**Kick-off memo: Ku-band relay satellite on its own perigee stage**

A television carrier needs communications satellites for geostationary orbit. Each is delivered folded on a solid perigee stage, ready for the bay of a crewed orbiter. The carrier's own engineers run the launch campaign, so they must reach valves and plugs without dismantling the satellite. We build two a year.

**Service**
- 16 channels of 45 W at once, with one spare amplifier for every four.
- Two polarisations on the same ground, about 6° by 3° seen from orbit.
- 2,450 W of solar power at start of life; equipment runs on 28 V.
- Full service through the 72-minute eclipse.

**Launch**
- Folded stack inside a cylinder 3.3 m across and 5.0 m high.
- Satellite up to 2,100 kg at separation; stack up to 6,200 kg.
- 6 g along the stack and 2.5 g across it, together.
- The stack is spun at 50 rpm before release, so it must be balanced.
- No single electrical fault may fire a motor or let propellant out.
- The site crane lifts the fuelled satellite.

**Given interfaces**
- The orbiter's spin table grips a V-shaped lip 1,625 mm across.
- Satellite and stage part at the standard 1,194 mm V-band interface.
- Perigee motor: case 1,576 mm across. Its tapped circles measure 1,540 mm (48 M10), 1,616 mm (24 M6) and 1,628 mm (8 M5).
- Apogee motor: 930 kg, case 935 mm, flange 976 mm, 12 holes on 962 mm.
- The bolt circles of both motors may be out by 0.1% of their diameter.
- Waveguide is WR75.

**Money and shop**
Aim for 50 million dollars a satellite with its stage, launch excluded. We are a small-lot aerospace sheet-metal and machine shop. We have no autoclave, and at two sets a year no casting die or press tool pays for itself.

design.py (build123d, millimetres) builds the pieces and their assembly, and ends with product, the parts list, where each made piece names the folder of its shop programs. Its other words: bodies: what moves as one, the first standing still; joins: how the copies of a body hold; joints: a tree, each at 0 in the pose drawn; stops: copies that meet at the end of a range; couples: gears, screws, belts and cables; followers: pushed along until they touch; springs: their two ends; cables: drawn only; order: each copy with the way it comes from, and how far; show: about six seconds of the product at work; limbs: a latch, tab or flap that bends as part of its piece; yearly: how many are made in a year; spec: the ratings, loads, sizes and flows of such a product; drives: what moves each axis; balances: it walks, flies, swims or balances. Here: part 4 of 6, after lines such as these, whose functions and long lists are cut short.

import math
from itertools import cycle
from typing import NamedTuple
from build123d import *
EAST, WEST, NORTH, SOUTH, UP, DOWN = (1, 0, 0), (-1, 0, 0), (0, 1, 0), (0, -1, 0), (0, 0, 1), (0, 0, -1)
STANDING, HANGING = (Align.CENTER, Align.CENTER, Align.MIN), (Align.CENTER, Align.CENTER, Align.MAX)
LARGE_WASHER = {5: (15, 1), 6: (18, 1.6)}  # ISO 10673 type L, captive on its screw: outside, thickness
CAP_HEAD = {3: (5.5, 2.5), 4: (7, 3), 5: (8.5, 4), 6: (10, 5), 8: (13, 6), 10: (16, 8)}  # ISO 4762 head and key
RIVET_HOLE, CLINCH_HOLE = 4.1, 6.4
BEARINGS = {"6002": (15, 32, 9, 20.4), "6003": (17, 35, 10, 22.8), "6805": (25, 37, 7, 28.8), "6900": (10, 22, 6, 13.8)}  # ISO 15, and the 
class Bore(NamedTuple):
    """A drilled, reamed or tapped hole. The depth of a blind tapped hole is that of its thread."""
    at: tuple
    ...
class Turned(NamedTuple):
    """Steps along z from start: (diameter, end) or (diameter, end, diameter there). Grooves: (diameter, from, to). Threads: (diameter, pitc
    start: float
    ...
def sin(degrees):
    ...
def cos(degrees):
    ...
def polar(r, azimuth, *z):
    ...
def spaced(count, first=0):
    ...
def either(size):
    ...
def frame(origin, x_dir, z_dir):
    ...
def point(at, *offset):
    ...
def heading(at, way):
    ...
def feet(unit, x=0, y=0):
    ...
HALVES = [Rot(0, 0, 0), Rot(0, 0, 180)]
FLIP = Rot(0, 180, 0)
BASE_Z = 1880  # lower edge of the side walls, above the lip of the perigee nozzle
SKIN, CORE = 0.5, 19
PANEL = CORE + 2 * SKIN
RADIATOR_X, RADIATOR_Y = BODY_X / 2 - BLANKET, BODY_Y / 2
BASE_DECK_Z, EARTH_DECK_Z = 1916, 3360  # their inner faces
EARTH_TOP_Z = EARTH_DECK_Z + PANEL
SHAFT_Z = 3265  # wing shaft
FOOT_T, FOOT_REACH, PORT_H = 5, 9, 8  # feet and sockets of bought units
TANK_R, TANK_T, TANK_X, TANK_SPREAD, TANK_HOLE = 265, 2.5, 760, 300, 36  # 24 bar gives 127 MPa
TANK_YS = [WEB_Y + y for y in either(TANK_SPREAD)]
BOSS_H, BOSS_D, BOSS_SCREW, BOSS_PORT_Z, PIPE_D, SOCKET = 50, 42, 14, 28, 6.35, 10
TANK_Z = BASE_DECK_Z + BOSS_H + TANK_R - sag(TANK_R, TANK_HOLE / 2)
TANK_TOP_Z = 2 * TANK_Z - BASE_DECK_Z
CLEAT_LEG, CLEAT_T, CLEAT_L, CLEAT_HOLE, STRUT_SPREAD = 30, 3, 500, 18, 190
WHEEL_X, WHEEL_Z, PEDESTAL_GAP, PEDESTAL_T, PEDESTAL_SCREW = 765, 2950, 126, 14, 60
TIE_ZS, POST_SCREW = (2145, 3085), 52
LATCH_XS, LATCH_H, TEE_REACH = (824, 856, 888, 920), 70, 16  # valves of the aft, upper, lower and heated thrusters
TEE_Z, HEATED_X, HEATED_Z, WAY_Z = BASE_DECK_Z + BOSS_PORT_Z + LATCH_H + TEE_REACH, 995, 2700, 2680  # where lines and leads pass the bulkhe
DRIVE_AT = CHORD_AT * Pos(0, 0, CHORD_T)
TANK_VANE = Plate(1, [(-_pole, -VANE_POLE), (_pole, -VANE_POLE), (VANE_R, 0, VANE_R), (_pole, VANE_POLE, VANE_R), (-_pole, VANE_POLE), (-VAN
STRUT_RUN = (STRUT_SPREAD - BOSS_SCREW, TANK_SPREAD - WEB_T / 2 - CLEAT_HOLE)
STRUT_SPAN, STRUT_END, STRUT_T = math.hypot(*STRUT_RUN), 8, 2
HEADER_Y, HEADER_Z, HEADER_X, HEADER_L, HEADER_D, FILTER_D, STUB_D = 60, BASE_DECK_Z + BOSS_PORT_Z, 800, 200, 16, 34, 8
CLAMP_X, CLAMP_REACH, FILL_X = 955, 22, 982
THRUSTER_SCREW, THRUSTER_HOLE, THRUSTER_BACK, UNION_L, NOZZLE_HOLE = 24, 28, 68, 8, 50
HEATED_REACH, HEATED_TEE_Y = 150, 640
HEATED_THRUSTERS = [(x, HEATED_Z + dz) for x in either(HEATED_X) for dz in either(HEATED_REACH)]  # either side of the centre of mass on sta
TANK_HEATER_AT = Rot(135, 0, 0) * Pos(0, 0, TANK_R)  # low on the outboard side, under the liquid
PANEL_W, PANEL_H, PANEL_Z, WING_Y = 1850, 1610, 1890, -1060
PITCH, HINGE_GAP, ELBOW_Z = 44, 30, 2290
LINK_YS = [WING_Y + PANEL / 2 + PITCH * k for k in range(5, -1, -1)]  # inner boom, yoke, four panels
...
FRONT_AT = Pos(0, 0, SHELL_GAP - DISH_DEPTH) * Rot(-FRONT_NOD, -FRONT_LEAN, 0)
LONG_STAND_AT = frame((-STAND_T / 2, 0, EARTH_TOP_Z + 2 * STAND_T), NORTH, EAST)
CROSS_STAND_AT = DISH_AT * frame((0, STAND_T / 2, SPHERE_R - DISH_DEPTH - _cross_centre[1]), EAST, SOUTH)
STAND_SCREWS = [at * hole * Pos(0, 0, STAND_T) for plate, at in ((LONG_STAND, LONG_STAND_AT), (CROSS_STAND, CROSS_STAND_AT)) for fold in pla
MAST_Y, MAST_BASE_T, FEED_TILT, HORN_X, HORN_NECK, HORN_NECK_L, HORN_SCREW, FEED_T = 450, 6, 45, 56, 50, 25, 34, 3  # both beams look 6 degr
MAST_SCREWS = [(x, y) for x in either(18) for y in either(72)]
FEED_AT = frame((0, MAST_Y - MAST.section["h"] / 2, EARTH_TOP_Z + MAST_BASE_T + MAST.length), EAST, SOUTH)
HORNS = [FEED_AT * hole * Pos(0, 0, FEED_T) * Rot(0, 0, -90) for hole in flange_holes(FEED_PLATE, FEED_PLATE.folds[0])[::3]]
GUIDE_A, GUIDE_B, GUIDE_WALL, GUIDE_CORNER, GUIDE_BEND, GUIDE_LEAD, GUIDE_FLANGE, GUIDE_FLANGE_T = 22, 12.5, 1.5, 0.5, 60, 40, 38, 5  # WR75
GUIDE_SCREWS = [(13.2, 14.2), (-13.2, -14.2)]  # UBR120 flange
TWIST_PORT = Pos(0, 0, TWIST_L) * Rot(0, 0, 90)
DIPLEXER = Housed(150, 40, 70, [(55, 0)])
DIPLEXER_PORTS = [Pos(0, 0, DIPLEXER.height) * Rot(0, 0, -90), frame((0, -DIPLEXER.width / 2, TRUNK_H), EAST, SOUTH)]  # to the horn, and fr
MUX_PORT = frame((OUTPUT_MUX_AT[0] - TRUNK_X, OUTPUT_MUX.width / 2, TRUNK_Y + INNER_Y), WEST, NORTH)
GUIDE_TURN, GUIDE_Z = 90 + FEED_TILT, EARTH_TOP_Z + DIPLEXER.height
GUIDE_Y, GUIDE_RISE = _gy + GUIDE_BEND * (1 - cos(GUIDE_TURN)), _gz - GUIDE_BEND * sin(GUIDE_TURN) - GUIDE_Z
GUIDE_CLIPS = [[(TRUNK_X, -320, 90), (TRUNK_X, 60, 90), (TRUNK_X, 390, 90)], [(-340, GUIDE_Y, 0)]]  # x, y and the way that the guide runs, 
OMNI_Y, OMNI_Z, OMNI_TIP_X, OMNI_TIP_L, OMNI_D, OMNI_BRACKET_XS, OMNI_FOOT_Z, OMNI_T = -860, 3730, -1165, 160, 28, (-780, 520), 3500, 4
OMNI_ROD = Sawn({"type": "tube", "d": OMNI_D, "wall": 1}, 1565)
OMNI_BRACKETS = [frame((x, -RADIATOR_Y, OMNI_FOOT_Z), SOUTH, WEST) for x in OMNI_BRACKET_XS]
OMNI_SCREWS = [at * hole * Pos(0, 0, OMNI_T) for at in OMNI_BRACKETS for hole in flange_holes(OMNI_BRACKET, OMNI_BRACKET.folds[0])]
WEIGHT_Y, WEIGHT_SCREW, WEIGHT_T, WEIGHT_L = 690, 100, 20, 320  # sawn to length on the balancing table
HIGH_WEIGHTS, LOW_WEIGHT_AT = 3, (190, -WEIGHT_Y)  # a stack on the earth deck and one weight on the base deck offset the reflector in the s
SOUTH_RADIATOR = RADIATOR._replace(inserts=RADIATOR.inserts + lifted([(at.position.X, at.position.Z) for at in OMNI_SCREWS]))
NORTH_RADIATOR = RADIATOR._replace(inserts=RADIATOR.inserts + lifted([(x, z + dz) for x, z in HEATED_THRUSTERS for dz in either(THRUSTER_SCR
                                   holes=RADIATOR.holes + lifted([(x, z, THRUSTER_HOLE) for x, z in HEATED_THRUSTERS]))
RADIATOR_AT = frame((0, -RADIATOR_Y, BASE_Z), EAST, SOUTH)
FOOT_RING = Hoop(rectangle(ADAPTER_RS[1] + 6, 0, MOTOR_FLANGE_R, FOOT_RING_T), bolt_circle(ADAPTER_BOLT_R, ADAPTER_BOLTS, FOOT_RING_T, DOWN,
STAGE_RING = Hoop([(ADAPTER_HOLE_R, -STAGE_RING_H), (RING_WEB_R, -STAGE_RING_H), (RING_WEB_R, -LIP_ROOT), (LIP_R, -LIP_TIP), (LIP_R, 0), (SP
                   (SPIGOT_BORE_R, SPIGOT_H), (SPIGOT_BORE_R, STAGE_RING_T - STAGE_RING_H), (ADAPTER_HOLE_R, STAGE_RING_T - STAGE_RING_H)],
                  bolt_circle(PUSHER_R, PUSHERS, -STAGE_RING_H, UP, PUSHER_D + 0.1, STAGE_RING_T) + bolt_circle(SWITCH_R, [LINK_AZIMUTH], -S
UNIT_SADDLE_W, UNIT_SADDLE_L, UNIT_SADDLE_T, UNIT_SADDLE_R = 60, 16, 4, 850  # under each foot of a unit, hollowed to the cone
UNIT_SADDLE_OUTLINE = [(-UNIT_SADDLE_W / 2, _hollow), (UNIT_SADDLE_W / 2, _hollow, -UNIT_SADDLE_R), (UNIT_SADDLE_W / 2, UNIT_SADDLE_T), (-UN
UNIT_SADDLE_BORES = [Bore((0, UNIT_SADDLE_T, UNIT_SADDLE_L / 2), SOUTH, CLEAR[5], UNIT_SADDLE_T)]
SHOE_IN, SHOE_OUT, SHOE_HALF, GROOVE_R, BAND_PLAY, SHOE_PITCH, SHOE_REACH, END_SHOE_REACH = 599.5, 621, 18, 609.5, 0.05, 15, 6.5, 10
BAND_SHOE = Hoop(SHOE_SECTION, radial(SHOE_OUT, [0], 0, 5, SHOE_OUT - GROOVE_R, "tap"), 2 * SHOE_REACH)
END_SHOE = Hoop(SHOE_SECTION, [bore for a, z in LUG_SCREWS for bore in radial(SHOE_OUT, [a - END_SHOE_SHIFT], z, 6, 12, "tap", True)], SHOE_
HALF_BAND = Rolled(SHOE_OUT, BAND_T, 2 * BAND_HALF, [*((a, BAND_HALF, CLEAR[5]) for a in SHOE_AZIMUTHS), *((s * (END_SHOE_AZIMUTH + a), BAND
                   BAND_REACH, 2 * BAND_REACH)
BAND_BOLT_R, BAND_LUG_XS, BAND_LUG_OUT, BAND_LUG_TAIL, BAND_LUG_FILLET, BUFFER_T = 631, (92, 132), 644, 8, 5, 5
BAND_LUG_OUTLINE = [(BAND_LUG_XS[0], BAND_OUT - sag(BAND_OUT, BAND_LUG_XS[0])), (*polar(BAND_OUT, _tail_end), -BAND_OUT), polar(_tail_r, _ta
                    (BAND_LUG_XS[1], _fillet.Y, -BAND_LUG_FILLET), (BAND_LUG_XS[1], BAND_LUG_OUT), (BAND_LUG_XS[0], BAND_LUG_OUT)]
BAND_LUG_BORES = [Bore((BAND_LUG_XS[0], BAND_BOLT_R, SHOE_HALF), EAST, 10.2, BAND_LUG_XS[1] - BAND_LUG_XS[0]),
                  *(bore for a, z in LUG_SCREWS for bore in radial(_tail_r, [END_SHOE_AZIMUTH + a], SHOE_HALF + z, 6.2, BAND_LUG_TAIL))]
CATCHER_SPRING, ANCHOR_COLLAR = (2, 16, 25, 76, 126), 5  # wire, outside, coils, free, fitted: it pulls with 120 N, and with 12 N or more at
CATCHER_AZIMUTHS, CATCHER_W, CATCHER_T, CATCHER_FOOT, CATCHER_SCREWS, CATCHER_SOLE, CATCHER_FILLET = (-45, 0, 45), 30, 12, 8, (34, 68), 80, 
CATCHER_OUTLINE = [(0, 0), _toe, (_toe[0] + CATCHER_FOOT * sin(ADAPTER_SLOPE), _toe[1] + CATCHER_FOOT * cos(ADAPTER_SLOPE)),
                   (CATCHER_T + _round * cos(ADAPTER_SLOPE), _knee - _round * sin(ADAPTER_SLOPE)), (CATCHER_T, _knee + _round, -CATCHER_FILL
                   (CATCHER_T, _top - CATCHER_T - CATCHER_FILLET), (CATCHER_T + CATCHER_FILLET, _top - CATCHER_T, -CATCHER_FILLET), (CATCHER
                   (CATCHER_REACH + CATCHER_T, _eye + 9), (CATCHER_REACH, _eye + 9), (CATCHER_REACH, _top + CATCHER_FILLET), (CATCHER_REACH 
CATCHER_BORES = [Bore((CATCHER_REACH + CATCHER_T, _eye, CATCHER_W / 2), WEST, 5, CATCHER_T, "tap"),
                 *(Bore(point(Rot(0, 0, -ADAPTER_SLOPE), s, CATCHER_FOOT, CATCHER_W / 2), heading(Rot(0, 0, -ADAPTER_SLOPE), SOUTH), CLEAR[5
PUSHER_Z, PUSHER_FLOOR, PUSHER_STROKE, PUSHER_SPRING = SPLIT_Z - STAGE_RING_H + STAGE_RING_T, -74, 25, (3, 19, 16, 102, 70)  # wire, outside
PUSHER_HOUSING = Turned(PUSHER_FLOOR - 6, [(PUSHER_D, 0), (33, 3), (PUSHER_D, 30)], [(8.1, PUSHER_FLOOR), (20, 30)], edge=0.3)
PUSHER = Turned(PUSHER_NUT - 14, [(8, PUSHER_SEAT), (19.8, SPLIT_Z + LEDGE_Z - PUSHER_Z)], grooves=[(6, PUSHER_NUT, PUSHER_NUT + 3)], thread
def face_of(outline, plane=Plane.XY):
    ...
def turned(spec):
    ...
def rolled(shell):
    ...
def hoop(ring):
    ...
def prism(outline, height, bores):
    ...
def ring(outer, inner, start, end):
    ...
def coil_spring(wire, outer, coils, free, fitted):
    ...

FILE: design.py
def make_foot_ring():
    return hoop(FOOT_RING)


def make_stage_ring():
    return hoop(STAGE_RING)


def make_unit_saddle():
    return prism(UNIT_SADDLE_OUTLINE, UNIT_SADDLE_L, UNIT_SADDLE_BORES)


def make_half_band():
    return rolled(HALF_BAND)


def make_band_shoe():
    return hoop(BAND_SHOE)


def make_end_shoe():
    return hoop(END_SHOE)


def make_band_lug():
    return prism(BAND_LUG_OUTLINE, 2 * SHOE_HALF, BAND_LUG_BORES)


def make_band_catcher():
    return prism(CATCHER_OUTLINE, CATCHER_W, CATCHER_BORES)


def make_catcher_spring():
    return coil_spring(*CATCHER_SPRING)


def make_spring_anchor():
    """A stud with a collar, and an eye for the spring's hook."""
    return turned(Turned(-10, [(5, 0), (14, ANCHOR_COLLAR), (6, ANCHOR_COLLAR + 6)], bores=[Bore((7, 0, ANCHOR_COLLAR - 0.2), WEST, 4, 14)], edge=0.4))


def separation_bolt(waist):
    """From the plane where it parts to the stud in the band's lug."""
    return turned(Turned(0, [(waist, 45), (14, BAND_LUG_XS[0] - 14), (18, BAND_LUG_XS[0] - BUFFER_T), (10, BAND_LUG_XS[1] + 14)]))


def make_bolt_buffer():
    """Takes the recoil of a fired half."""
    return ring(18, 10.2, 0, BUFFER_T)


def make_bolt_cartridge():
    return separation_bolt(26)


def make_bolt_stub():
    return separation_bolt(16)

def make_pusher_housing():
    return turned(PUSHER_HOUSING)


def make_pusher():
    return turned(PUSHER)


def make_pusher_spring():
    return coil_spring(*PUSHER_SPRING)


# ================================================================ standard parts
def cap_screw(d, length):
    head, key = CAP_HEAD[d]
    with BuildPart() as screw:
        Cylinder(head / 2, d, align=STANDING)
        Cylinder(d / 2, length, align=HANGING)
        chamfer(screw.edges().filter_by(GeomType.CIRCLE).sort_by(Axis.Z)[0], d / 12)
        with BuildSketch(Plane.XY.offset(d)):
            RegularPolygon(key / 2, 6, major_radius=False)
        extrude(amount=-0.55 * d, mode=Mode.SUBTRACT)
    return screw.part


def washer_screw(d, length):
    """ISO 10644: a cap screw with a captive washer, which bears on z = 0."""
    outer, thickness = LARGE_WASHER[d]
    with BuildPart() as screw:
        Cylinder(outer / 2, thickness, align=STANDING)
        with Locations((0, 0, thickness)):
            add(cap_screw(d, length))
    return screw.part


def lock_nut(d, flats, hexagon, height):
    with BuildPart() as nut:
        with BuildSketch():
            RegularPolygon(flats / 2, 6, major_radius=False)
        extrude(amount=hexagon)
        Cylinder(0.47 * flats, height, align=STANDING)
        Hole(d / 2)
    return nut.part


def shaft_nut(d, outer, height):
    """ISO 2982, with four slots for the hook spanner."""
    with BuildPart() as nut:
        add(turned(Turned(0, [(d + 4, 1), (outer, height)], [(d, height)], edge=0)))
        with PolarLocations(outer / 2, 4):
            Box(4, 4, height, align=STANDING, mode=Mode.SUBTRACT)
    return nut.part


def rivet(grip):
    with BuildPart() as piece:
        revolve(face_of([(0, -grip - 2.4), (1.5, -grip - 2.4), (3.5, -grip), (2, -grip), (2, 0), (3.5, 0), (1.5, 2.4), (0, 2.4)], Plane.XZ), Axis.Z)
    return piece.part


def make_clinch_nut():
    return turned(Turned(-0.9, [(CLINCH_HOLE, 0), (8.7, 2)], [(5, 2)], edge=0))


def pin(d, length):
    return turned(Turned(0, [(d, length)], edge=d / 10))


def make_set_screw():
    return turned(Turned(-8, [(5, 0)], edge=0.4))


def inner_ring(size):
    bore, _, width, shoulder = BEARINGS[size]
    return ring(shoulder, bore, 0, width)


def outer_ring(size):
    _, outer, width, shoulder = BEARINGS[size]
    return turned(Turned(0, [(outer, width)], [(shoulder + 0.4, width)], edge=0.3))


# ================================================================ putting it together
PLACES, BODIES, JOINS, JOINTS, STOPS, COUPLES, FOLLOWERS, SPRINGS, LIMBS, DRIVES = {}, {"stage": []}, [], [], [], [], [], [], [], []
HERE = Location()


def many(things):
    return things if isinstance(things, list) else [things]


class Bench:
    """A group and the steps that build it. Places and ways are given in its own frame."""

    def __init__(self, name, at=HERE, body="bus"):
        self.name, self.at, self.body, self.steps = name, at, body, []

    def place(self, piece, at, body):
        PLACES.setdefault(piece, []).append(self.at * at)
        copy = f"{piece}-{len(PLACES[piece])}"
        BODIES.setdefault(body or self.body, []).append(copy)
        return copy

    def put(self, piece, places=HERE, way=None, travel=100, body=None, to=(), by="glue", **words):
        """Copies come from way, or each along its own z, and are joined to those named in to."""
        copies = [self.place(piece, at, body) for at in many(places)]
        ways = [heading(self.at, way) if way else heading(self.at * at, UP) for at in many(places)]
        self.steps += [{"put": [copy for copy, w in zip(copies, ways) if w == each], "from": each, "travel": travel, **words} for each in dict.fromkeys(ways)]
        JOINS.extend([copy, other, by] for copy, other in zip(copies, cycle(many(to) if to else [])))
        return copies if isinstance(places, list) else copies[0]

    def lead_in(self, piece, at, *moves):
        """A copy that comes round a corner; the moves lead from its place outward."""
        self.steps.append({"put": [self.place(piece, at, None)], "path": [heading(self.at, move) for move in moves]})

    def unit(self, parts, at, way, travel=100):
        """The parts (piece, body) of one bought unit."""
        copies = [self.place(piece, at, body) for piece, body in parts]
        self.steps.append({"put": copies, "from": heading(self.at, way), "travel": travel})
        return copies

    def bearing(self, size, at, way, shaft, housing, travel=200):
        return self.unit([(f"Bearing {size} inner ring", shaft), (f"Bearing {size} outer ring", housing)], at, way, travel)

    def screw(self, d, length, places, spare=5):
        return self.put(f"Screw M{d}x{length}", places, travel=length + spare)

    def rivet(self, grip, places):
        return self.put(f"Rivet 4x{grip}", places, travel=grip + 5)

    def mount(self, piece, unit, places, length=16, travel=150):
        """A unit on its two feet."""
        copies = self.put(piece, places, travel=travel)
        self.screw(5, length, [at * Pos(x, y, FOOT_T) for at in many(places) for x, y in feet(unit)])
        return copies

    def take(self, group, way, travel):
        self.steps += [{"group": group.name, "steps": group.steps}, {"put": ["@" + group.name], "from": heading(self.at, way), "travel": travel}]


def join(first, second, by):
    JOINS.append([first, second, by])


def joint(name, kind, on, moves, at, axis, **words):
    JOINTS.append({"name": name, "type": kind, "on": on, "moves": moves, "at": point(at, 0, 0, 0), "axis": heading(at, axis), **words})


def stop(name, at, *between):
    STOPS.append({"joint": name, "at": at, "between": between})


def around(r, azimuths, z, facing=HERE):
    return [Pos(polar(r, a, z)) * facing for a in azimuths]


def outward(r, azimuths, z):
    return [Rot(0, 0, a) * Pos(r, 0, z) * Rot(0, 90, 0) for a in azimuths]


def laminate(panel, spec, skin, core, pipes=()):
    """Bonds a honeycomb panel with its inserts; its face lies at z = 0. Gives the back skin and the face skin."""
    back = panel.put(skin, Pos(0, 0, -PANEL))
    middle = panel.put(core, Pos(0, 0, SKIN - PANEL), to=back)
    for piece, places in (("Insert", spec.inserts), ("Spool", spec.spools), ("Post pad", spec.pads), ("Heat pipe", pipes)):
        panel.put(piece, [Pos(x, y, SKIN - PANEL) for x, y in places], travel=PANEL + 5, to=back if piece == "Heat pipe" else middle)
    panel.put("Insert", [Pos(x, y, -PANEL / 2) * Rot(0, 0, facing) * Rot(0, 90, 0) * Pos(0, 0, -CORE) for x, y, facing in spec.edges], travel=PANEL + 5, to=middle)
    return back, panel.put(skin, Pos(0, 0, -SKIN), to=middle)


def fit_thrusters(bench, piece, places):
    bench.put(piece, places, travel=THRUSTER_BACK + UNION_L + 10)
    bench.screw(5, 16, [at * Pos(x, 0, FOOT_T) for at in places for x in either(THRUSTER_SCREW)])


def fit_weights(bench, at, count, screw):
    """A stack of spin weights that lie along x, under two screws of that length."""
    for k in range(count):
        bench.put("Spin weight", at * frame((-WEIGHT_L / 2, 0, (k + 0.5) * WEIGHT_T), NORTH, EAST), heading(at, UP))
    bench.screw(5, screw, [at * Pos(x, 0, count * WEIGHT_T) for x in either(WEIGHT_SCREW)])


def fit_puller(bench, name, at, body):
    """A pin puller, screwed in along its own z; its pin is a body of that name."""
    puller = bench.unit([("Pin puller", body), ("Puller pin", name)], at, heading(at, UP), PULL_REACH + 10)
    joint(name, "slide", body, name, bench.at * at, UP, range=(0, PULL_STROKE))
    for end in (0, PULL_STROKE):
        stop(name, end, *puller[::-1])
    DRIVES.append({"joint": name, "by": puller, "rated": 4000, "peak": 4000, "speed": 1000, "brake": False})


def fit_coupling(bench, at):
    coupling = bench.put("Shaft coupling", at, travel=40, body="wing shaft")
    bench.put("Spring pin", at * Pos(0, 0, PIN_SET) * Rot(-90, 0, 0), travel=30, body="wing shaft", to=coupling, by="press")


# ---------------------------------------------------------------- wing drive
COUPLINGS = [Pos(0, 0, PIN_ZS[0] + PIN_SET) * FLIP, Pos(0, 0, PIN_ZS[1] - PIN_SET)]  # on the south and north ends of the hub shaft


def wing_drive():
    drive = Bench("wing drive unit", DRIVE_AT)
    drive.put("Output housing")
    drive.bearing("6003", Pos(0, 0, HUB_BEARING_ZS[0]), UP, "wing shaft", "bus")
    output = Bench("drive output", DRIVE_AT, "wing shaft")
    output.put("Hub shaft")
    flexspline = output.put("Flexspline", travel=200)
    output.screw(3, 12, around(FLEX_BOLT_R, FLEX_BOLTS, FLEX_Z - 6, FLIP))
    drive.take(output, UP, 120)
    drive.put("Circular spline", travel=150)
    rotor = Bench("drive rotor", DRIVE_AT, "drive rotor")
    shaft = rotor.put("Rotor shaft")
    magnets = rotor.put("Stepper rotor", way=DOWN, to=shaft)
    rotor.bearing("6805", Pos(0, 0, ROTOR_BEARING_ZS[0]), DOWN, "drive rotor", "bus")
    rotor.put("Bearing plate", way=DOWN, body="bus")
    generator = rotor.put("Wave generator", way=DOWN, to=shaft, by="press")
    rotor.bearing("6805", Pos(0, 0, ROTOR_BEARING_ZS[1]), UP, "drive rotor", "bus")
    drive.take(rotor, UP, 150)
    motor = Bench("drive motor", DRIVE_AT)
    cup = motor.put("Motor cup")
    motor.put("Shaft wave washer", way=DOWN)
    motor.bearing("6002", Pos(0, 0, HUB_BEARING_ZS[1]), DOWN, "wing shaft", "bus")
    motor.put("Rotor wave washer", way=DOWN)
    stator = motor.put("Stepper stator", way=DOWN, to=cup)
    drive.take(motor, UP, 120)
    drive.screw(4, 40, around(SPLINE_BOLT_R, SPLINE_BOLTS, CUP_Z + 6))
    _, wiper = drive.unit([("Potentiometer", "bus"), ("Potentiometer hub", "wing shaft")], Pos(0, 0, CUP_END), UP)
    join(wiper, "Hub shaft-1", "glue")
    drive.screw(3, 8, around(POT_SCREW, either(90), CUP_END + 3))
    for at in COUPLINGS:
        fit_coupling(drive, at)
    opened = {f"{side} {name}": value for side in SIDES for name, value in (("low pin", PULL_STROKE), ("high pin", PULL_STROKE), ("root", 90))}
    joint("wing drive", "hinge", "bus", "wing shaft", DRIVE_AT, UP, after=opened)
    joint("drive rotor", "hinge", "bus", "drive rotor", DRIVE_AT, UP)
    COUPLES.append({"follows": "drive rotor", "drive": "wing drive", "ratio": -DRIVE_RATIO, "between": [generator, flexspline], "unit": True})
    # It turns only with the wings open, which then balance on the shaft; folded, they hang on the hold-downs.
    DRIVES.append({"joint": "wing drive", "by": [stator, magnets], "rated": 12, "peak": 17, "speed": 1, "brake": False})
    return drive


def stub_bearing(side, at):
    stub = Bench(f"{side} stub", at)
    stub.put("Stub housing")
    stub.bearing("6805", Pos(0, 0, STUB_BEARING_ZS[0]), DOWN, "wing shaft", "bus")
    stub.put("Stub spacer", body="wing shaft")
    stub.bearing("6805", Pos(0, 0, STUB_BEARING_ZS[1]), UP, "wing shaft", "bus")
    return stub


# ---------------------------------------------------------------- momentum wheel
def momentum_wheel(side, at, posts):
    case, rotor = f"{side} wheel case", f"{side} wheel"
    wheel = Bench(f"{side} wheel unit", at * Pos(0, 0, SADDLE_OVER), case)
    base = wheel.put("Wheel base")
    wheel.put("Wheel spindle")
    wheel.put("Feedthrough", Pos(0, -FEEDTHROUGH_R, 0) * FLIP)
    stator = wheel.put("Wheel stator", Pos(0, 0, WHEEL_BEARING_ZS[0]), to=base)
    spinning = Bench(f"{side} wheel rotor", wheel.at, rotor)
    hub = spinning.put("Wheel hub")
    magnets = spinning.put("Wheel magnets", Pos(0, 0, WHEEL_BEARING_ZS[0]), DOWN, to=hub)
    spinning.bearing("6003", Pos(0, 0, WHEEL_BEARING_ZS[0]), DOWN, case, rotor)
    spinning.put("Wheel spacer", body=case)
    spinning.bearing("6003", Pos(0, 0, WHEEL_BEARING_ZS[1]), UP, case, rotor)
    spinning.put("Flywheel")
    spinning.screw(4, 10, around(HUB_BOLT_R, HUB_BOLTS, FLYWHEEL.outside[0][1]))
    spinning.put("Set screw", around(TRIM_R, TRIM_TAPS[:2], FLYWHEEL.outside[0][1]), travel=15)
    wheel.take(spinning, UP, 100)
    wheel.put("Lock nut KM3", Pos(0, 0, WHEEL_BEARING_ZS[1] + BEARINGS["6003"][2]))
    wheel.put("Lid seal", Pos(0, 0, WHEEL_PLATE - SEAL_GROOVE[1] / 2))
    wheel.put("Wheel lid", Pos(0, 0, WHEEL_PLATE + LID_DEPTH) * FLIP, UP)
    wheel.screw(4, 8, around(LID_BOLT_R, LID_BOLTS, WHEEL_PLATE + LID_T))

    pivot = Bench(f"{side} pivot", at, case)
    saddle = pivot.put("Wheel saddle")
    pivot.put("Trunnion pin", Pos(22 - SADDLE_L / 2, 0, 0) * Rot(0, -90, 0), to=saddle, by="press")
    pivot.take(wheel, UP, 100)
    pivot.screw(5, 50, around(SADDLE_SCREW, (0, 180), -SADDLE_UNDER, FLIP))
    for way in (EAST, WEST):
        seat = frame((way[0] * (PEDESTAL_GAP / 2 + PEDESTAL_T), 0, 0), (0, -way[0], 0), (-way[0], 0, 0))
        pedestal = Bench(f"{side} pedestal {'outer' if way == EAST else 'inner'}", at * seat)
        pedestal.put("Pivot pedestal")
        pedestal.bearing("6900", Pos(0, 0, PEDESTAL_T - BEARINGS["6900"][2]), UP, case, "bus")
        if way == EAST:
            actuator = pedestal.unit([("Pivot actuator", "bus"), ("Pivot output", case)], FLIP, DOWN)
            pedestal.screw(4, 16, around(ACTUATOR_SCREW, (0, 180), -FOOT_T, FLIP))
            pedestal.put("Shim ring", Pos(0, 0, PEDESTAL_T), body=case)
        else:
            fit_puller(pedestal, f"{side} wheel pin", Pos(LOCK_Y, 0, 0) * FLIP, "bus")
            pivot.put("Shim ring", seat * Pos(0, 0, PEDESTAL_T), way)
        pivot.take(pedestal, way, 60)
    pivot.put("Spring pin", Pos(CROSS_PIN_X, 0, 0) * Rot(90, 0, 0), travel=30, to=saddle, by="press")
    joint(f"{side} pivot", "hinge", "bus", case, at, EAST, range=either(PIVOT_RANGE), after={f"{side} wheel pin": PULL_STROKE})
    for angle, post in zip(either(PIVOT_RANGE), posts[::-1]):
        stop(f"{side} pivot", angle, base, post)
    joint(f"{side} wheel", "hinge", case, rotor, at, UP)
    DRIVES.append({"joint": f"{side} pivot", "by": actuator, "rated": 10, "peak": 15, "speed": 0.5, "brake": False})
    DRIVES.append({"joint": f"{side} wheel", "by": [stator, magnets], "rated": 0.06, "peak": 0.1, "speed": 36000, "brake": False})
    return pivot


# ---------------------------------------------------------------- hydrazine system
def fit_manifold(bus, side, half):
    """Header, valves and the lines to the thrusters; all seams are orbital TIG welds, and are made while the tanks are still out of the way. Gives the filter."""
    manifold = Bench(f"{side} manifold", half * frame((TANK_X, HEADER_Y, HEADER_Z), NORTH, EAST))
    strainer = manifold.put("Filter")
    header = manifold.put("Header", Pos(0, 0, HEADER_X - TANK_X), to=strainer, by="weld")
    valves = manifold.put("Latch valve", [frame((0, 0, x - TANK_X), EAST, NORTH) for x in LATCH_XS], to=header, by="weld")
    tees = manifold.put("Tee", [frame((0, TEE_Z - HEADER_Z, x - TANK_X), UP, NORTH) for x in LATCH_XS[:3]], to=valves, by="weld")
    manifold.put("Pipe clamp", frame((0, BASE_DECK_Z - HEADER_Z, CLAMP_X - TANK_X), UP, NORTH), UP, to=header, by="clamp")
    manifold.put("Fill valve", frame((0, 0, FILL_X - TANK_X), EAST, NORTH), to=header, by="weld")
    manifold.put("Pressure sensor", Pos(0, 0, HEADER_X + HEADER_L - TANK_X), to=header, by="weld")
    bus.take(manifold, heading(half, NORTH), 900)
    bus.screw(5, 16, half * Pos(CLAMP_X, HEADER_Y + CLAMP_REACH, BASE_DECK_Z + FOOT_T))

    heated = bus.put(f"{side.title()} heated line", half, heading(half, NORTH), 900, to=valves[3], by="weld")
    fork = Bench(f"{side} heated fork", Pos(HEATED_X * (1 if side == "east" else -1), HEATED_TEE_Y, HEATED_Z))
    tee = fork.put("Tee", frame((0, 0, 0), WEST, NORTH))
    for way in (UP, DOWN):
        fork.put("Heated branch", frame((0, 0, 0), way, NORTH), way, to=tee, by="weld")
    bus.take(fork, NORTH, 200)
    join(tee, heated, "weld")
    for length, way in (("short", NORTH), ("long", SOUTH)):
        for name, tee in (("Upper", tees[1]), ("Lower", tees[2]), ("Aft", tees[0])):
            bus.put(f"{name} {length} line", half, heading(half, way), 800, to=tee, by="weld")
    return strainer


def fit_tanks(bus, side, half, strainer):
    """Each tank has its pipe welded in on the bench; the closing weld is at the filter, in the open."""
    for y, piece, way in zip(TANK_YS, ("Long pipe", "Short pipe"), (-1, 1)):
        tank = Bench(f"{side} tank {'a' if way < 0 else 'b'}", half * Pos(TANK_X, y, TANK_Z) * Rot(0, 0, 90 + 90 * way))
        shells, bosses = [], []
        for end in (HERE, FLIP):
            shell = Bench(f"{tank.name} {'bottom' if end is HERE else 'top'}", tank.at * end)
            shells.append(shell.put("Tank half", Pos(0, 0, TANK_T - TANK_R), to=shells[:1], by="weld"))
            bosses.append(shell.put("Tank boss", Pos(0, 0, BASE_DECK_Z - TANK_Z), DOWN, to=shells[-1], by="weld"))
            if end is HERE:
                pipe = shell.put(piece, frame((0, BOSS_D / 2 - SOCKET, HEADER_Z - TANK_Z), EAST, NORTH), to=bosses[0], by="weld")
                shell.put("Tank vane", frame((0, TANK_VANE.t / 2, 0), EAST, SOUTH), UP, 300, to=shells[0], by="weld")
            tank.take(shell, heading(end, DOWN), 300)
        tank.put("Helium valve", frame((0, BOSS_D / 2, TANK_TOP_Z - TANK_Z - BOSS_PORT_Z), EAST, NORTH), to=bosses[1], by="weld")
        tank.put("Tank heater", TANK_HEATER_AT, to=shells[0])
        bus.take(tank, heading(half, (0, way, 0)), 900)
        join(pipe, strainer, "weld")
        bus.screw(5, 30, [half * Pos(TANK_X + x, y, BASE_DECK_Z - PANEL) * FLIP for x in either(BOSS_SCREW)])
        past_lines = [heading(half, move) for move in ((-60, 0, 0), (0, way * 900, 0))]
        for hand in either(1):
            head, toe = Vector(TANK_X + hand * BOSS_SCREW, y, TANK_TOP_Z), Vector(TANK_X + hand * STRUT_SPREAD, y - way * STRUT_RUN[1], TANK_TOP_Z)
            strut = half * frame(head, Vector(UP).cross(toe - head), toe - head) * Pos(0, 0, -STRUT_END)
            fixings = [("Screw M5x12", half * Pos(end) * Pos(0, 0, STRUT_T), 25) for end in (head, toe)] + [("Lock nut M5", half * Pos(toe) * Pos(0, 0, -CLEAT_T) * FLIP, -12)]
            for piece, at, lift in [("Tank strut", strut, 30), *fixings]:
                bus.lead_in(piece, at, (0, 0, lift), *past_lines[hand < 0:])


# ---------------------------------------------------------------- radiators with the repeater, batteries and boxes
def inside(x, z, way=-1):
    """A place on the inner face of a radiator; x of what stands there points that way."""
    return Pos(x, z - BASE_Z, -PANEL) * (FLIP if way < 0 else Rot(180, 0, 0))


def battery(name, at):
    pack = Bench(name, at)
    plate = pack.put("Battery plate")
    sleeves = pack.put("Cell sleeve", [Pos(x, y, BATTERY_T) for x, y, _ in BATTERY_CELLS], to=plate)
    pack.put("Battery cell", [Pos(x, y, BATTERY_T + 1) for x, y, _ in BATTERY_CELLS], travel=CELL_L, to=sleeves)
    return pack


def board_box(name, at, piece):
    box, card = Bench(name + " box", at), Bench(name + " card", at * Pos(0, 0, PAD_H))
    board = card.put(piece)
    for connector, x in zip(("Board plug", "Board socket"), SOCKET_XS):  # pins for the supply and sockets for the loads, so that they can't be swapped
        card.put(connector, Pos(x, -CASE_W / 2, BOARD_T), to=board, by="solder")
    box.put("Board case")
    box.take(card, UP, 40)
    box.screw(3, 8, [Pos(x, y, PAD_H + BOARD_T) for x, y in BOARD_SCREWS])
    box.put("Case lid", Pos(0, 0, CASE_H))
    box.screw(3, 10, [Pos(x, y, CASE_H + CASE_LID.t) for x, y in LID_SCREWS])
    return box


def radiator(side, half):
    name, spec = f"{side.title()} radiator", SOUTH_RADIATOR if side == "south" else NORTH_RADIATOR
    panel = Bench(f"{side} radiator", half * RADIATOR_AT)
    back, face = laminate(panel, spec, f"{name} skin", f"{name} core", [cut[:2] for cut in spec.cuts])
    panel.put("Mirror sheet", [Pos(x, MIRROR_ZS[0] - BASE_Z, 0) for x in (-MIRROR_XS[1], MIRROR_XS[0])], to=face)
    panel.put("Panel heater", [inside(x, z) for x, z in PANEL_HEATERS], to=back)
    panel.mount("Tube amplifier", AMPLIFIER, [inside(way * AMPLIFIER_X, z, way) for way in (1, -1) for z in AMPLIFIER_ZS])
    for piece, (unit, places) in UNITS.items():
        panel.mount(piece, unit, [inside(x, z) for x, z in places])
    for k, (x, z) in enumerate(BATTERIES):
        panel.take(battery(f"{side} battery {k + 1}", panel.at * inside(x, z)), DOWN, 250)
        panel.screw(5, 16, [inside(x, z) * Pos(dx, dy, BATTERY_T) for dx, dy in BATTERY_SCREWS])
    for x, piece in zip(either(BOX_X), ("Firing board", "Drive board")):
        panel.take(board_box(f"{side} {piece.split()[0].lower()}", panel.at * inside(x, BOX_Z), piece), DOWN, 250)
        panel.screw(5, 16, [inside(x, BOX_Z) * Pos(dx, dy, FOOT_T) for dx, dy in feet(CASE)])
    shaft = Pos(0, SHAFT_Z - BASE_Z, 0)
    panel.take(stub_bearing(side, panel.at * shaft), DOWN, 250)
    panel.screw(5, 16, [shaft * at for at in around(STUB_BOLT_R, STUB_BOLTS, -PANEL - FOOT_T, FLIP)])
    panel.put("Stub shaft", shaft, body="wing shaft")
    panel.put("Lock nut KM5", shaft * Pos(0, 0, STUB_BEARING_ZS[0]) * FLIP, body="wing shaft")
    panel.unit([("Slip ring", "bus"), ("Slip ring rotor", "wing shaft")], shaft, DOWN)
    panel.screw(4, 12, [shaft * at for at in around(SLIP_BOLT_R, SLIP_BOLTS, SLIP_Z - 5, FLIP)])
    fit_coupling(panel, shaft * Pos(0, 0, SLIP_END) * FLIP)
    if side == "north":
        fit_thrusters(panel, "Heated thruster", [Pos(x, z - BASE_Z, 0) * Rot(0, 0, 90) for x, z in HEATED_THRUSTERS])
    return panel


# ---------------------------------------------------------------- antennas
def diplexer_at(x):
    return Pos(x, GUIDE_Y, EARTH_TOP_Z) * Rot(0, 0, math.copysign(90, x))


def fit_guide(bus, name, piece, at, flanges, way, travel):
    """A waveguide with a flange soldered to each end; each flange's z looks along the guide."""
    run = Bench(name)
    guide = run.put(piece, at)
    for end in flanges:
        run.put("Waveguide flange", end, heading(end, DOWN), 20, to=guide, by="solder")
    bus.take(run, way, travel)
    return guide


def screw_flange(bus, flange, hand=1):
    for x, y in GUIDE_SCREWS:
        bus.screw(4, 12, flange * Pos(hand * x, y, GUIDE_FLANGE_T))


def fit_trunks(bus, deck):
    for side, half, x, clips in zip(SIDES, HALVES, (HORN_X, -HORN_X), GUIDE_CLIPS):
        bus.mount("Diplexer", DIPLEXER, diplexer_at(x))
        bus.put("Guide clip", [Pos(x, y, EARTH_TOP_Z) * Rot(0, 0, run - 90) for x, y, run in clips], to=deck)
        flanges = [half * RADIATOR_AT * inside(*OUTPUT_MUX_AT) * MUX_PORT, diplexer_at(x) * DIPLEXER_PORTS[1]]
        fit_guide(bus, f"{side} trunk run", f"{side.title()} trunk", half, flanges, UP, 350)
        for flange, way, moves in zip(flanges, (1, -1), ([(0, 60, 0), (900, 0, 0)], [(0, -40, 0), (0, 0, 300)])):
            hemmed, free = (flange * Pos(x, y, GUIDE_FLANGE_T) for x, y in GUIDE_SCREWS[::way])
            bus.lead_in("Screw M4x12", hemmed, heading(flange, (0, 0, 17)), *(heading(half, move) for move in moves))
            bus.screw(4, 12, free)


def fit_antennas(bus):
    stands = [bus.put("Long stand", LONG_STAND_AT, UP), bus.put("Cross stand", CROSS_STAND_AT, heading(DISH_AT, UP), 200)]
    bus.screw(5, 16, STAND_SCREWS)
    dish = Bench("reflector", DISH_AT)
    rear = dish.put("Rear shell", Pos(0, 0, -DISH_DEPTH))
    ribs = [dish.put(piece, frame((x - RIB_T / 2, 0, 0), NORTH, EAST), UP, 150, to=rear) for piece, x in (("Shell rib", RIB_X), ("Low rib", -RIB_X))]
    dish.put("Rim rib", to=rear)
    band = dish.put("Rim band", travel=150, to=rear)
    front = dish.put("Front shell", FRONT_AT, UP, 200, to=ribs[0])
    join(front, ribs[1], "glue")
    dish.put("Polarising grid", FRONT_AT, UP, 200, to=front)
    dish.put("Sunshield", Pos(0, 0, BAND_H), to=band)
    dish.put("Dish blanket", [Rot(0, 0, a) * FLIP for a in spaced(4)], to=rear)  # taped to the rim
    bus.take(dish, heading(DISH_AT, UP), 300)
    for rib in stands:
        join(rear, rib, "glue")

    fit_weights(bus, Pos(0, WEIGHT_Y, EARTH_TOP_Z), HIGH_WEIGHTS, 70)

    tower = Bench("feed tower")
    base = tower.put("Mast base", Pos(0, MAST_Y, EARTH_TOP_Z))
    mast = tower.put("Feed mast", Pos(0, MAST_Y, EARTH_TOP_Z + MAST_BASE_T), to=base, by="weld")  # TIG fillets
    tower.put("Feed plate", FEED_AT, to=mast, by="weld")
    tower.put("Feed horn", HORNS)
    tower.screw(5, 12, [horn * Pos(0, y, -FEED_T) * FLIP for horn in HORNS for y in either(HORN_SCREW)])
    bus.take(tower, UP, 1100)
    for x, y in MAST_SCREWS:
        bus.screw(5, 16, Pos(x, MAST_Y + y, EARTH_TOP_Z + MAST_BASE_T), 60)
    for horn in HORNS:
        x = round(horn.position.X)
        foot, head = Pos(x, GUIDE_Y, GUIDE_Z), horn * Pos(0, 0, -HORN_NECK_L) * FLIP
        if x > 0:
            fit_guide(bus, "east feed run", "Waveguide", foot, [foot, head], EAST, 150)
        else:
            bus.put("Guide twist", foot)
            screw_flange(bus, foot)
            foot, head = foot * TWIST_PORT, head * Rot(0, 0, 90)
            fit_guide(bus, "west feed run", "Crossed waveguide", Pos(foot.position), [foot, head], WEST, 150)
        screw_flange(bus, foot)
        screw_flange(bus, head, -1)

    brackets = bus.put("Rod bracket", OMNI_BRACKETS, SOUTH, 200)
    bus.screw(5, 16, OMNI_SCREWS)
    root = frame((OMNI_TIP_X + OMNI_TIP_L, OMNI_Y, OMNI_Z), NORTH, EAST)
    rod = bus.put("Command rod", root, travel=OMNI_ROD.length + 50, to=brackets[0])
    join(rod, brackets[1], "glue")
    bus.put("Command antenna", root * FLIP, to=rod)


# ---------------------------------------------------------------- wings
LINKS = ["boom", "yoke", "panel 1", "panel 2", "panel 3", "panel 4"]
HINGES = ["root", "elbow", "panel 1 hinge", "panel 2 hinge", "panel 3 hinge", "panel 4 hinge"]
SIDES = ["south", "north"]
ROOT_AT = frame((0, LINK_YS[0] + PITCH / 2, ROOT_Z), EAST, SOUTH)
COIL_AT, BOLT_AXIS = frame((SPRING_X, 0, 0), NORTH, EAST), frame((0, 0, 0), NORTH, EAST)


def hinge_frames(k):
    """The two fittings of the hinge at the inner end of link k, east and west: x outboard, z away from the panels, the fork's leaf on +y."""
    x, z = (BOOM_X, ELBOW_Z) if k == 1 else (PANEL_W / 2, LOW_HINGE_Z if k % 2 else HIGH_HINGE_Z)
    return [frame((way * x, LINK_YS[k] + PITCH / 2, z), (way, 0, 0), DOWN if k % 2 else UP) for way in (1, -1)]


def loop_wheels(k):
    """Middle and radius of the two pulleys of the cable loop on link k, which keeps the links before and after it in step."""
    wheels = [(ROOT_AT * Pos(BOOM_X, 0, 0), 2 * SYNC_R) if n == 0 else (hinge_frames(n)[k % 2], SYNC_R) for n in (k, k + 1)]
    return [(Vector(point(at, SYNC_X, 0, 0)), r) for at, r in wheels]


def sheave_run(y):
    """Where the yoke's loop leaves the lower sheave and meets the upper one, at y off the yoke's plane, and the angle through which each turns it."""
    low, high = (axle.position + (0, y, 0) for axle in SHEAVE_AXLES)
    turn = math.degrees(math.atan2(low.X - high.X, high.Z - low.Z) + math.asin(2 * SHEAVE_R / (high - low).length))
    spoke = Vector(cos(turn), 0, sin(turn)) * SHEAVE_R
    return low + spoke, high - spoke, turn


def turnbuckle_at(k):
    """A third of the way along the loop's inner run; z looks along the run."""
    (a, r0), (b, r1) = loop_wheels(k)
    a, b = sheave_run(SHEAVE_Y)[:2] if k == 1 else (a + (0, r0, 0), b + (0, r1, 0))
    return Plane(a + (b - a) / 3, z_dir=b - a).location


def fit_tongue(link, piece, at, socket, way, body_of_ball):
    tongue = link.put(piece, at, heading(at, UP), 60, to=socket)
    _, race = link.unit([("Hinge ball", body_of_ball), ("Hinge race", link.body)], at * Pos(way * TONGUE_X, 0, 0) * BOLT_AXIS, heading(at, (way, 0, 0)), 20)
    join(race, tongue, "press")
    return tongue

def dress_fork(link, fork, at, body):
    link.put("Latch plunger", at * frame((TONGUE_X, LEAF_FAR, 0), EAST, SOUTH), heading(at, NORTH), 25, body)
    link.put("Pulley dowel", at * Pos(-4.5, DOWEL_R, 0) * BOLT_AXIS, travel=15, body=body, to=fork, by="press")


def fit_fittings(link, side, k, sockets):
    """Bonds the forks and tongues into both ends of link k; sockets are the copies that take them, for the inner and the outer end."""
    found = {}
    for hinge, other, ends in ((k, k - 1, sockets[0]), (k + 1, k + 1, sockets[1])):
        for at, socket in zip(hinge_frames(hinge), ends) if 0 < hinge < len(LINKS) else ():
            forked = abs(point(at, 0, PITCH / 2, 0)[1] - LINK_YS[k]) < 1
            copy = link.put("Hinge fork", at, heading(at, UP), 60, to=socket) if forked else fit_tongue(link, "Hinge tongue", at, socket, 1, f"{side} {LINKS[other]}")
            found.setdefault(hinge, []).append(copy)
            if forked:
                dress_fork(link, copy, at, link.body)
    return found


def fit_snubbers(link, piece, bar, y, way, tubes):
    """Beside the elbow, on the face of each tube that looks along way."""
    seats = [frame((x, y, z), EAST, way) * Pos(0, 0, BOOM_TUBE["h"] / 2) for x, z in ELBOW_SNUBBERS[::-1]]
    link.put("Snubber pad", [at * Pos(0, 0, bar.length) for at in seats], to=link.put(piece, seats, to=tubes))


def close_hinge(bench, at, way, on_fork, on_tongue, spring, turns, pulley):
    """Arbor, spring, shim, pulley and bolt of one fitting."""
    coil = Bench(f"coil {len(PLACES.get('Spring arbor', [])) + 1}", bench.at * at, on_fork)
    coil.put("Spring arbor", Pos(FAR_EAR_T - HINGE_W, 0, 0) * BOLT_AXIS)
    if spring:
        copy = coil.put(spring, COIL_AT, EAST, 50)
        tips = [point(coil.at * COIL_AT * Rot(0, 0, angle), COIL_R, reach, z) for angle, reach, z in ((0, -SPRING_LEG, 0), (360 * turns, SPRING_LEG, turns * COIL_PITCH))]
        SPRINGS.append({"copy": copy, "from": [on_fork, tips[0]], "to": [on_tongue, tips[1]]})
    bench.take(coil, heading(at, way), 60)
    bench.put("Hinge shim", at * Pos(-EAR_T - HINGE_SHIM, 0, 0) * BOLT_AXIS, heading(at, way), 60, on_fork)
    if callable(pulley):
        pulley(at * BOLT_AXIS)
        bench.put("Screw M8x80", at * Pos(DAMPER_L, 0, 0) * BOLT_AXIS, travel=85, body=on_fork)
    else:
        bench.put(pulley, at * BOLT_AXIS, travel=15, body=on_fork)
        bench.put("Screw M8x70", at * Pos(PULLEY_T, 0, 0) * BOLT_AXIS, travel=75, body=on_fork)


def hang_wing(bus, side, half):
    wing, bodies = Bench(f"{side} wing", half), [f"{side} {link}" for link in LINKS]
    links = [Bench(body, half, body) for body in bodies]
    for name, z in zip(("low", "high"), TIE_ZS):
        seat = frame((0, -RADIATOR_Y, z), EAST, SOUTH)
        post = Bench(f"{side} {name} post", half * seat)
        post.put("Hold post")
        post.put("Disc stack", way=DOWN, travel=POST_L)
        post.put("Tie rod", way=DOWN, travel=ROD_EYE + ROD_TIP + 10)
        post.put("Rod buffer", way=DOWN)
        wing.take(post, SOUTH, 100)
        for length, azimuths in ((25, PAD_TAPS), (40, either(90))):  # into the radiator's pad, and through it into the bulkhead
            wing.screw(5, length, [seat * at for at in around(POST_SCREW, azimuths, POST_FOOT)])
    seats = [frame((x, -RADIATOR_Y, z), EAST, SOUTH) for x, z in SNUBBERS]
    wing.put("Snubber pad", [at * Pos(0, 0, SNUBBER_POST_L) for at in seats], to=wing.put("Snubber post", seats))

    boom, low = links[0], ELBOW_Z + HINGE_GAP
    tubes = boom.put("Boom tube", [Pos(x, LINK_YS[0], low) for x in (TUBE_X, -TUBE_X)], NORTH)
    for rung in boom.put("Boom rung", [Pos(0, LINK_YS[0], z) for z in RUNG_ZS], NORTH, to=tubes[0], by="weld"):  # TIG, as are the yoke's
        join(rung, tubes[1], "weld")
    fittings = [fit_fittings(boom, side, 0, ([], tubes))]
    fit_snubbers(boom, "Boom snubber", BOOM_SNUBBER, LINK_YS[0], NORTH, tubes)
    tongues = [fit_tongue(boom, piece, Pos(way * BOOM_X, *tuple(ROOT_AT.position)[1:]), tube, way, "wing shaft") for piece, way, tube in zip(("Hinge tongue", "Left tongue"), (1, -1), tubes)]
    bracket = boom.put("Root bracket", ROOT_AT, NORTH, 60, "wing shaft")
    east, west = ROOT_AT * Pos(BOOM_X, 0, 0), ROOT_AT * Pos(-BOOM_X, 0, 0) * FLIP
    for at in (east, west):
        dress_fork(boom, bracket, at, "wing shaft")

    def fit_damper(at):
        _, drum = boom.unit([("Damper hub", "wing shaft"), ("Damper drum", bodies[0])], at, heading(at, UP), 15)
        join(drum, tubes[1], "glue")

    close_hinge(boom, east, DOWN, "wing shaft", bodies[0], "Root spring", ROOT_TURNS, "Root pulley")
    close_hinge(boom, west, UP, "wing shaft", bodies[0], None, 0, fit_damper)
    wing.take(boom, SOUTH, 400)
    wing.put("Screw M6x45", [ROOT_AT * Pos(x, PITCH / 2, STOP - ROOT_SINK) for x in either(ROOT_SCREW)], travel=50, body="wing shaft")
    joint(f"{side} root", "hinge", "wing shaft", bodies[0], half * ROOT_AT, WEST, range=(0, 90), after={f"{side} {name} pin": PULL_STROKE for name in ("low", "high")})
    stop(f"{side} root", 90, tongues[0], bracket)

    yoke, y = links[1], LINK_YS[1]
    roots = yoke.put("Yoke root", [Pos(x, y, low) for x in (TUBE_X, -TUBE_X)], NORTH)
    join(yoke.put("Boom rung", Pos(0, y, YOKE_RUNG_Z), NORTH, to=roots[0], by="weld"), roots[1], "weld")
    arms = yoke.put("Yoke arm", [frame((way * (TUBE_X + BOOM_TUBE["w"] / 2), y, YOKE_ARM_Z), (-way * cos(YOKE_ANGLE), 0, sin(YOKE_ANGLE)), (way * sin(YOKE_ANGLE), 0, cos(YOKE_ANGLE)))
                                 for way in (1, -1)], NORTH, to=roots, by="weld")
    tips = yoke.put("Yoke socket", [Pos(x, y, PANEL_Z + PANEL_H - YOKE_SOCKET.length) for x in (TIP_X, -TIP_X)], NORTH, to=arms, by="weld")
    join(yoke.put("Yoke beam", frame((-YOKE_BEAM.length / 2, y, YOKE_BEAM_Z), UP, EAST), NORTH, to=tips[0], by="weld"), tips[1], "weld")
    for at, tube, way in zip(FAIRLEADS, (roots[1], tips[1]), (WEST, DOWN)):
        yoke.put("Fairlead", at, way, 50, to=tube)
    hubs = [axle * frame((0, way * FAIRLEAD_T / 2, 0), EAST, (0, way, 0)) for axle in SHEAVE_AXLES for way in (1, -1)]
    yoke.put("Sheave", hubs, travel=20)
    yoke.screw(5, 20, [at * Pos(0, 0, 2 * SHEAVE_Y - FAIRLEAD_T) for at in hubs])
    fittings.append(fit_fittings(yoke, side, 1, (roots, tips)))
    fit_snubbers(yoke, "Yoke snubber", YOKE_SNUBBER, y, SOUTH, roots)

    for k, link in list(enumerate(links))[2:]:
        last = k == len(links) - 1
        panel = Bench(link.name + " substrate", half * frame((0, LINK_YS[k] - PANEL / 2, PANEL_Z), EAST, SOUTH), link.body)
        back, face = laminate(panel, TIP_PANEL if last else SOLAR_PANEL, "Solar panel skin", "Tip panel core" if last else "Solar panel core")
        seats = [Pos(0, z - PANEL_Z, -PANEL / 2) for z in TIE_ZS]
        panel.put("Release head" if last else "Hold cup", seats, to=face)
        (sunny, under_cells), (shady, under_box) = [(HERE, face), (Pos(0, 0, -PANEL) * FLIP, back)][::1 if k % 2 else -1]  # all cells look one way once the wing is open
        panel.put("Inner cell blanket" if k == 2 else "Cell blanket", sunny, to=under_cells)
        panel.put("Diode box", Pos(DIODE_XS[k % 2], DIODE_Z - PANEL_Z, 0) * shady, to=under_box)
        if not last:
            seats = [Pos(x, z - PANEL_Z, 0) for x, z in SNUBBERS]
            panel.put("Snubber pad", [at * Pos(0, 0, SNUBBER_L) for at in seats], to=panel.put("Snubber block", seats, to=face))
        link.steps = panel.steps
        fittings.append(fit_fittings(link, side, k, ([face] * 2, [face] * 2)))

    for k in range(1, len(links)):
        wing.take(links[k], SOUTH, 400)
        frames = hinge_frames(k)
        for at in frames:
            close_hinge(wing, at, UP, *bodies[k - 1:k + 1][::1 if heading(at, NORTH)[1] > 0 else -1], "Hinge spring", HINGE_TURNS, "Hinge pulley")
        name = f"{side} {HINGES[k]}"
        joint(name, "hinge", bodies[k - 1], bodies[k], half * frames[0], EAST if k % 2 else WEST, range=(0, 180))
        stop(name, 180, fittings[k][k][0], fittings[k - 1][k][0])
        COUPLES.append({"follows": name, "drive": f"{side} {HINGES[k - 1]}", "ratio": 2 if k == 1 else 1, "cable": True})
        wing.put("Turnbuckle", turnbuckle_at(k - 1), EAST if k % 2 else WEST, 60, bodies[k - 1])
    for name, z in zip((f"{side} low pin", f"{side} high pin"), TIE_ZS):
        fit_puller(wing, name, frame((HEAD_D / 2, LINK_YS[-1] - PULL_Z, z), NORTH, EAST), bodies[-1])
    bus.steps += wing.steps
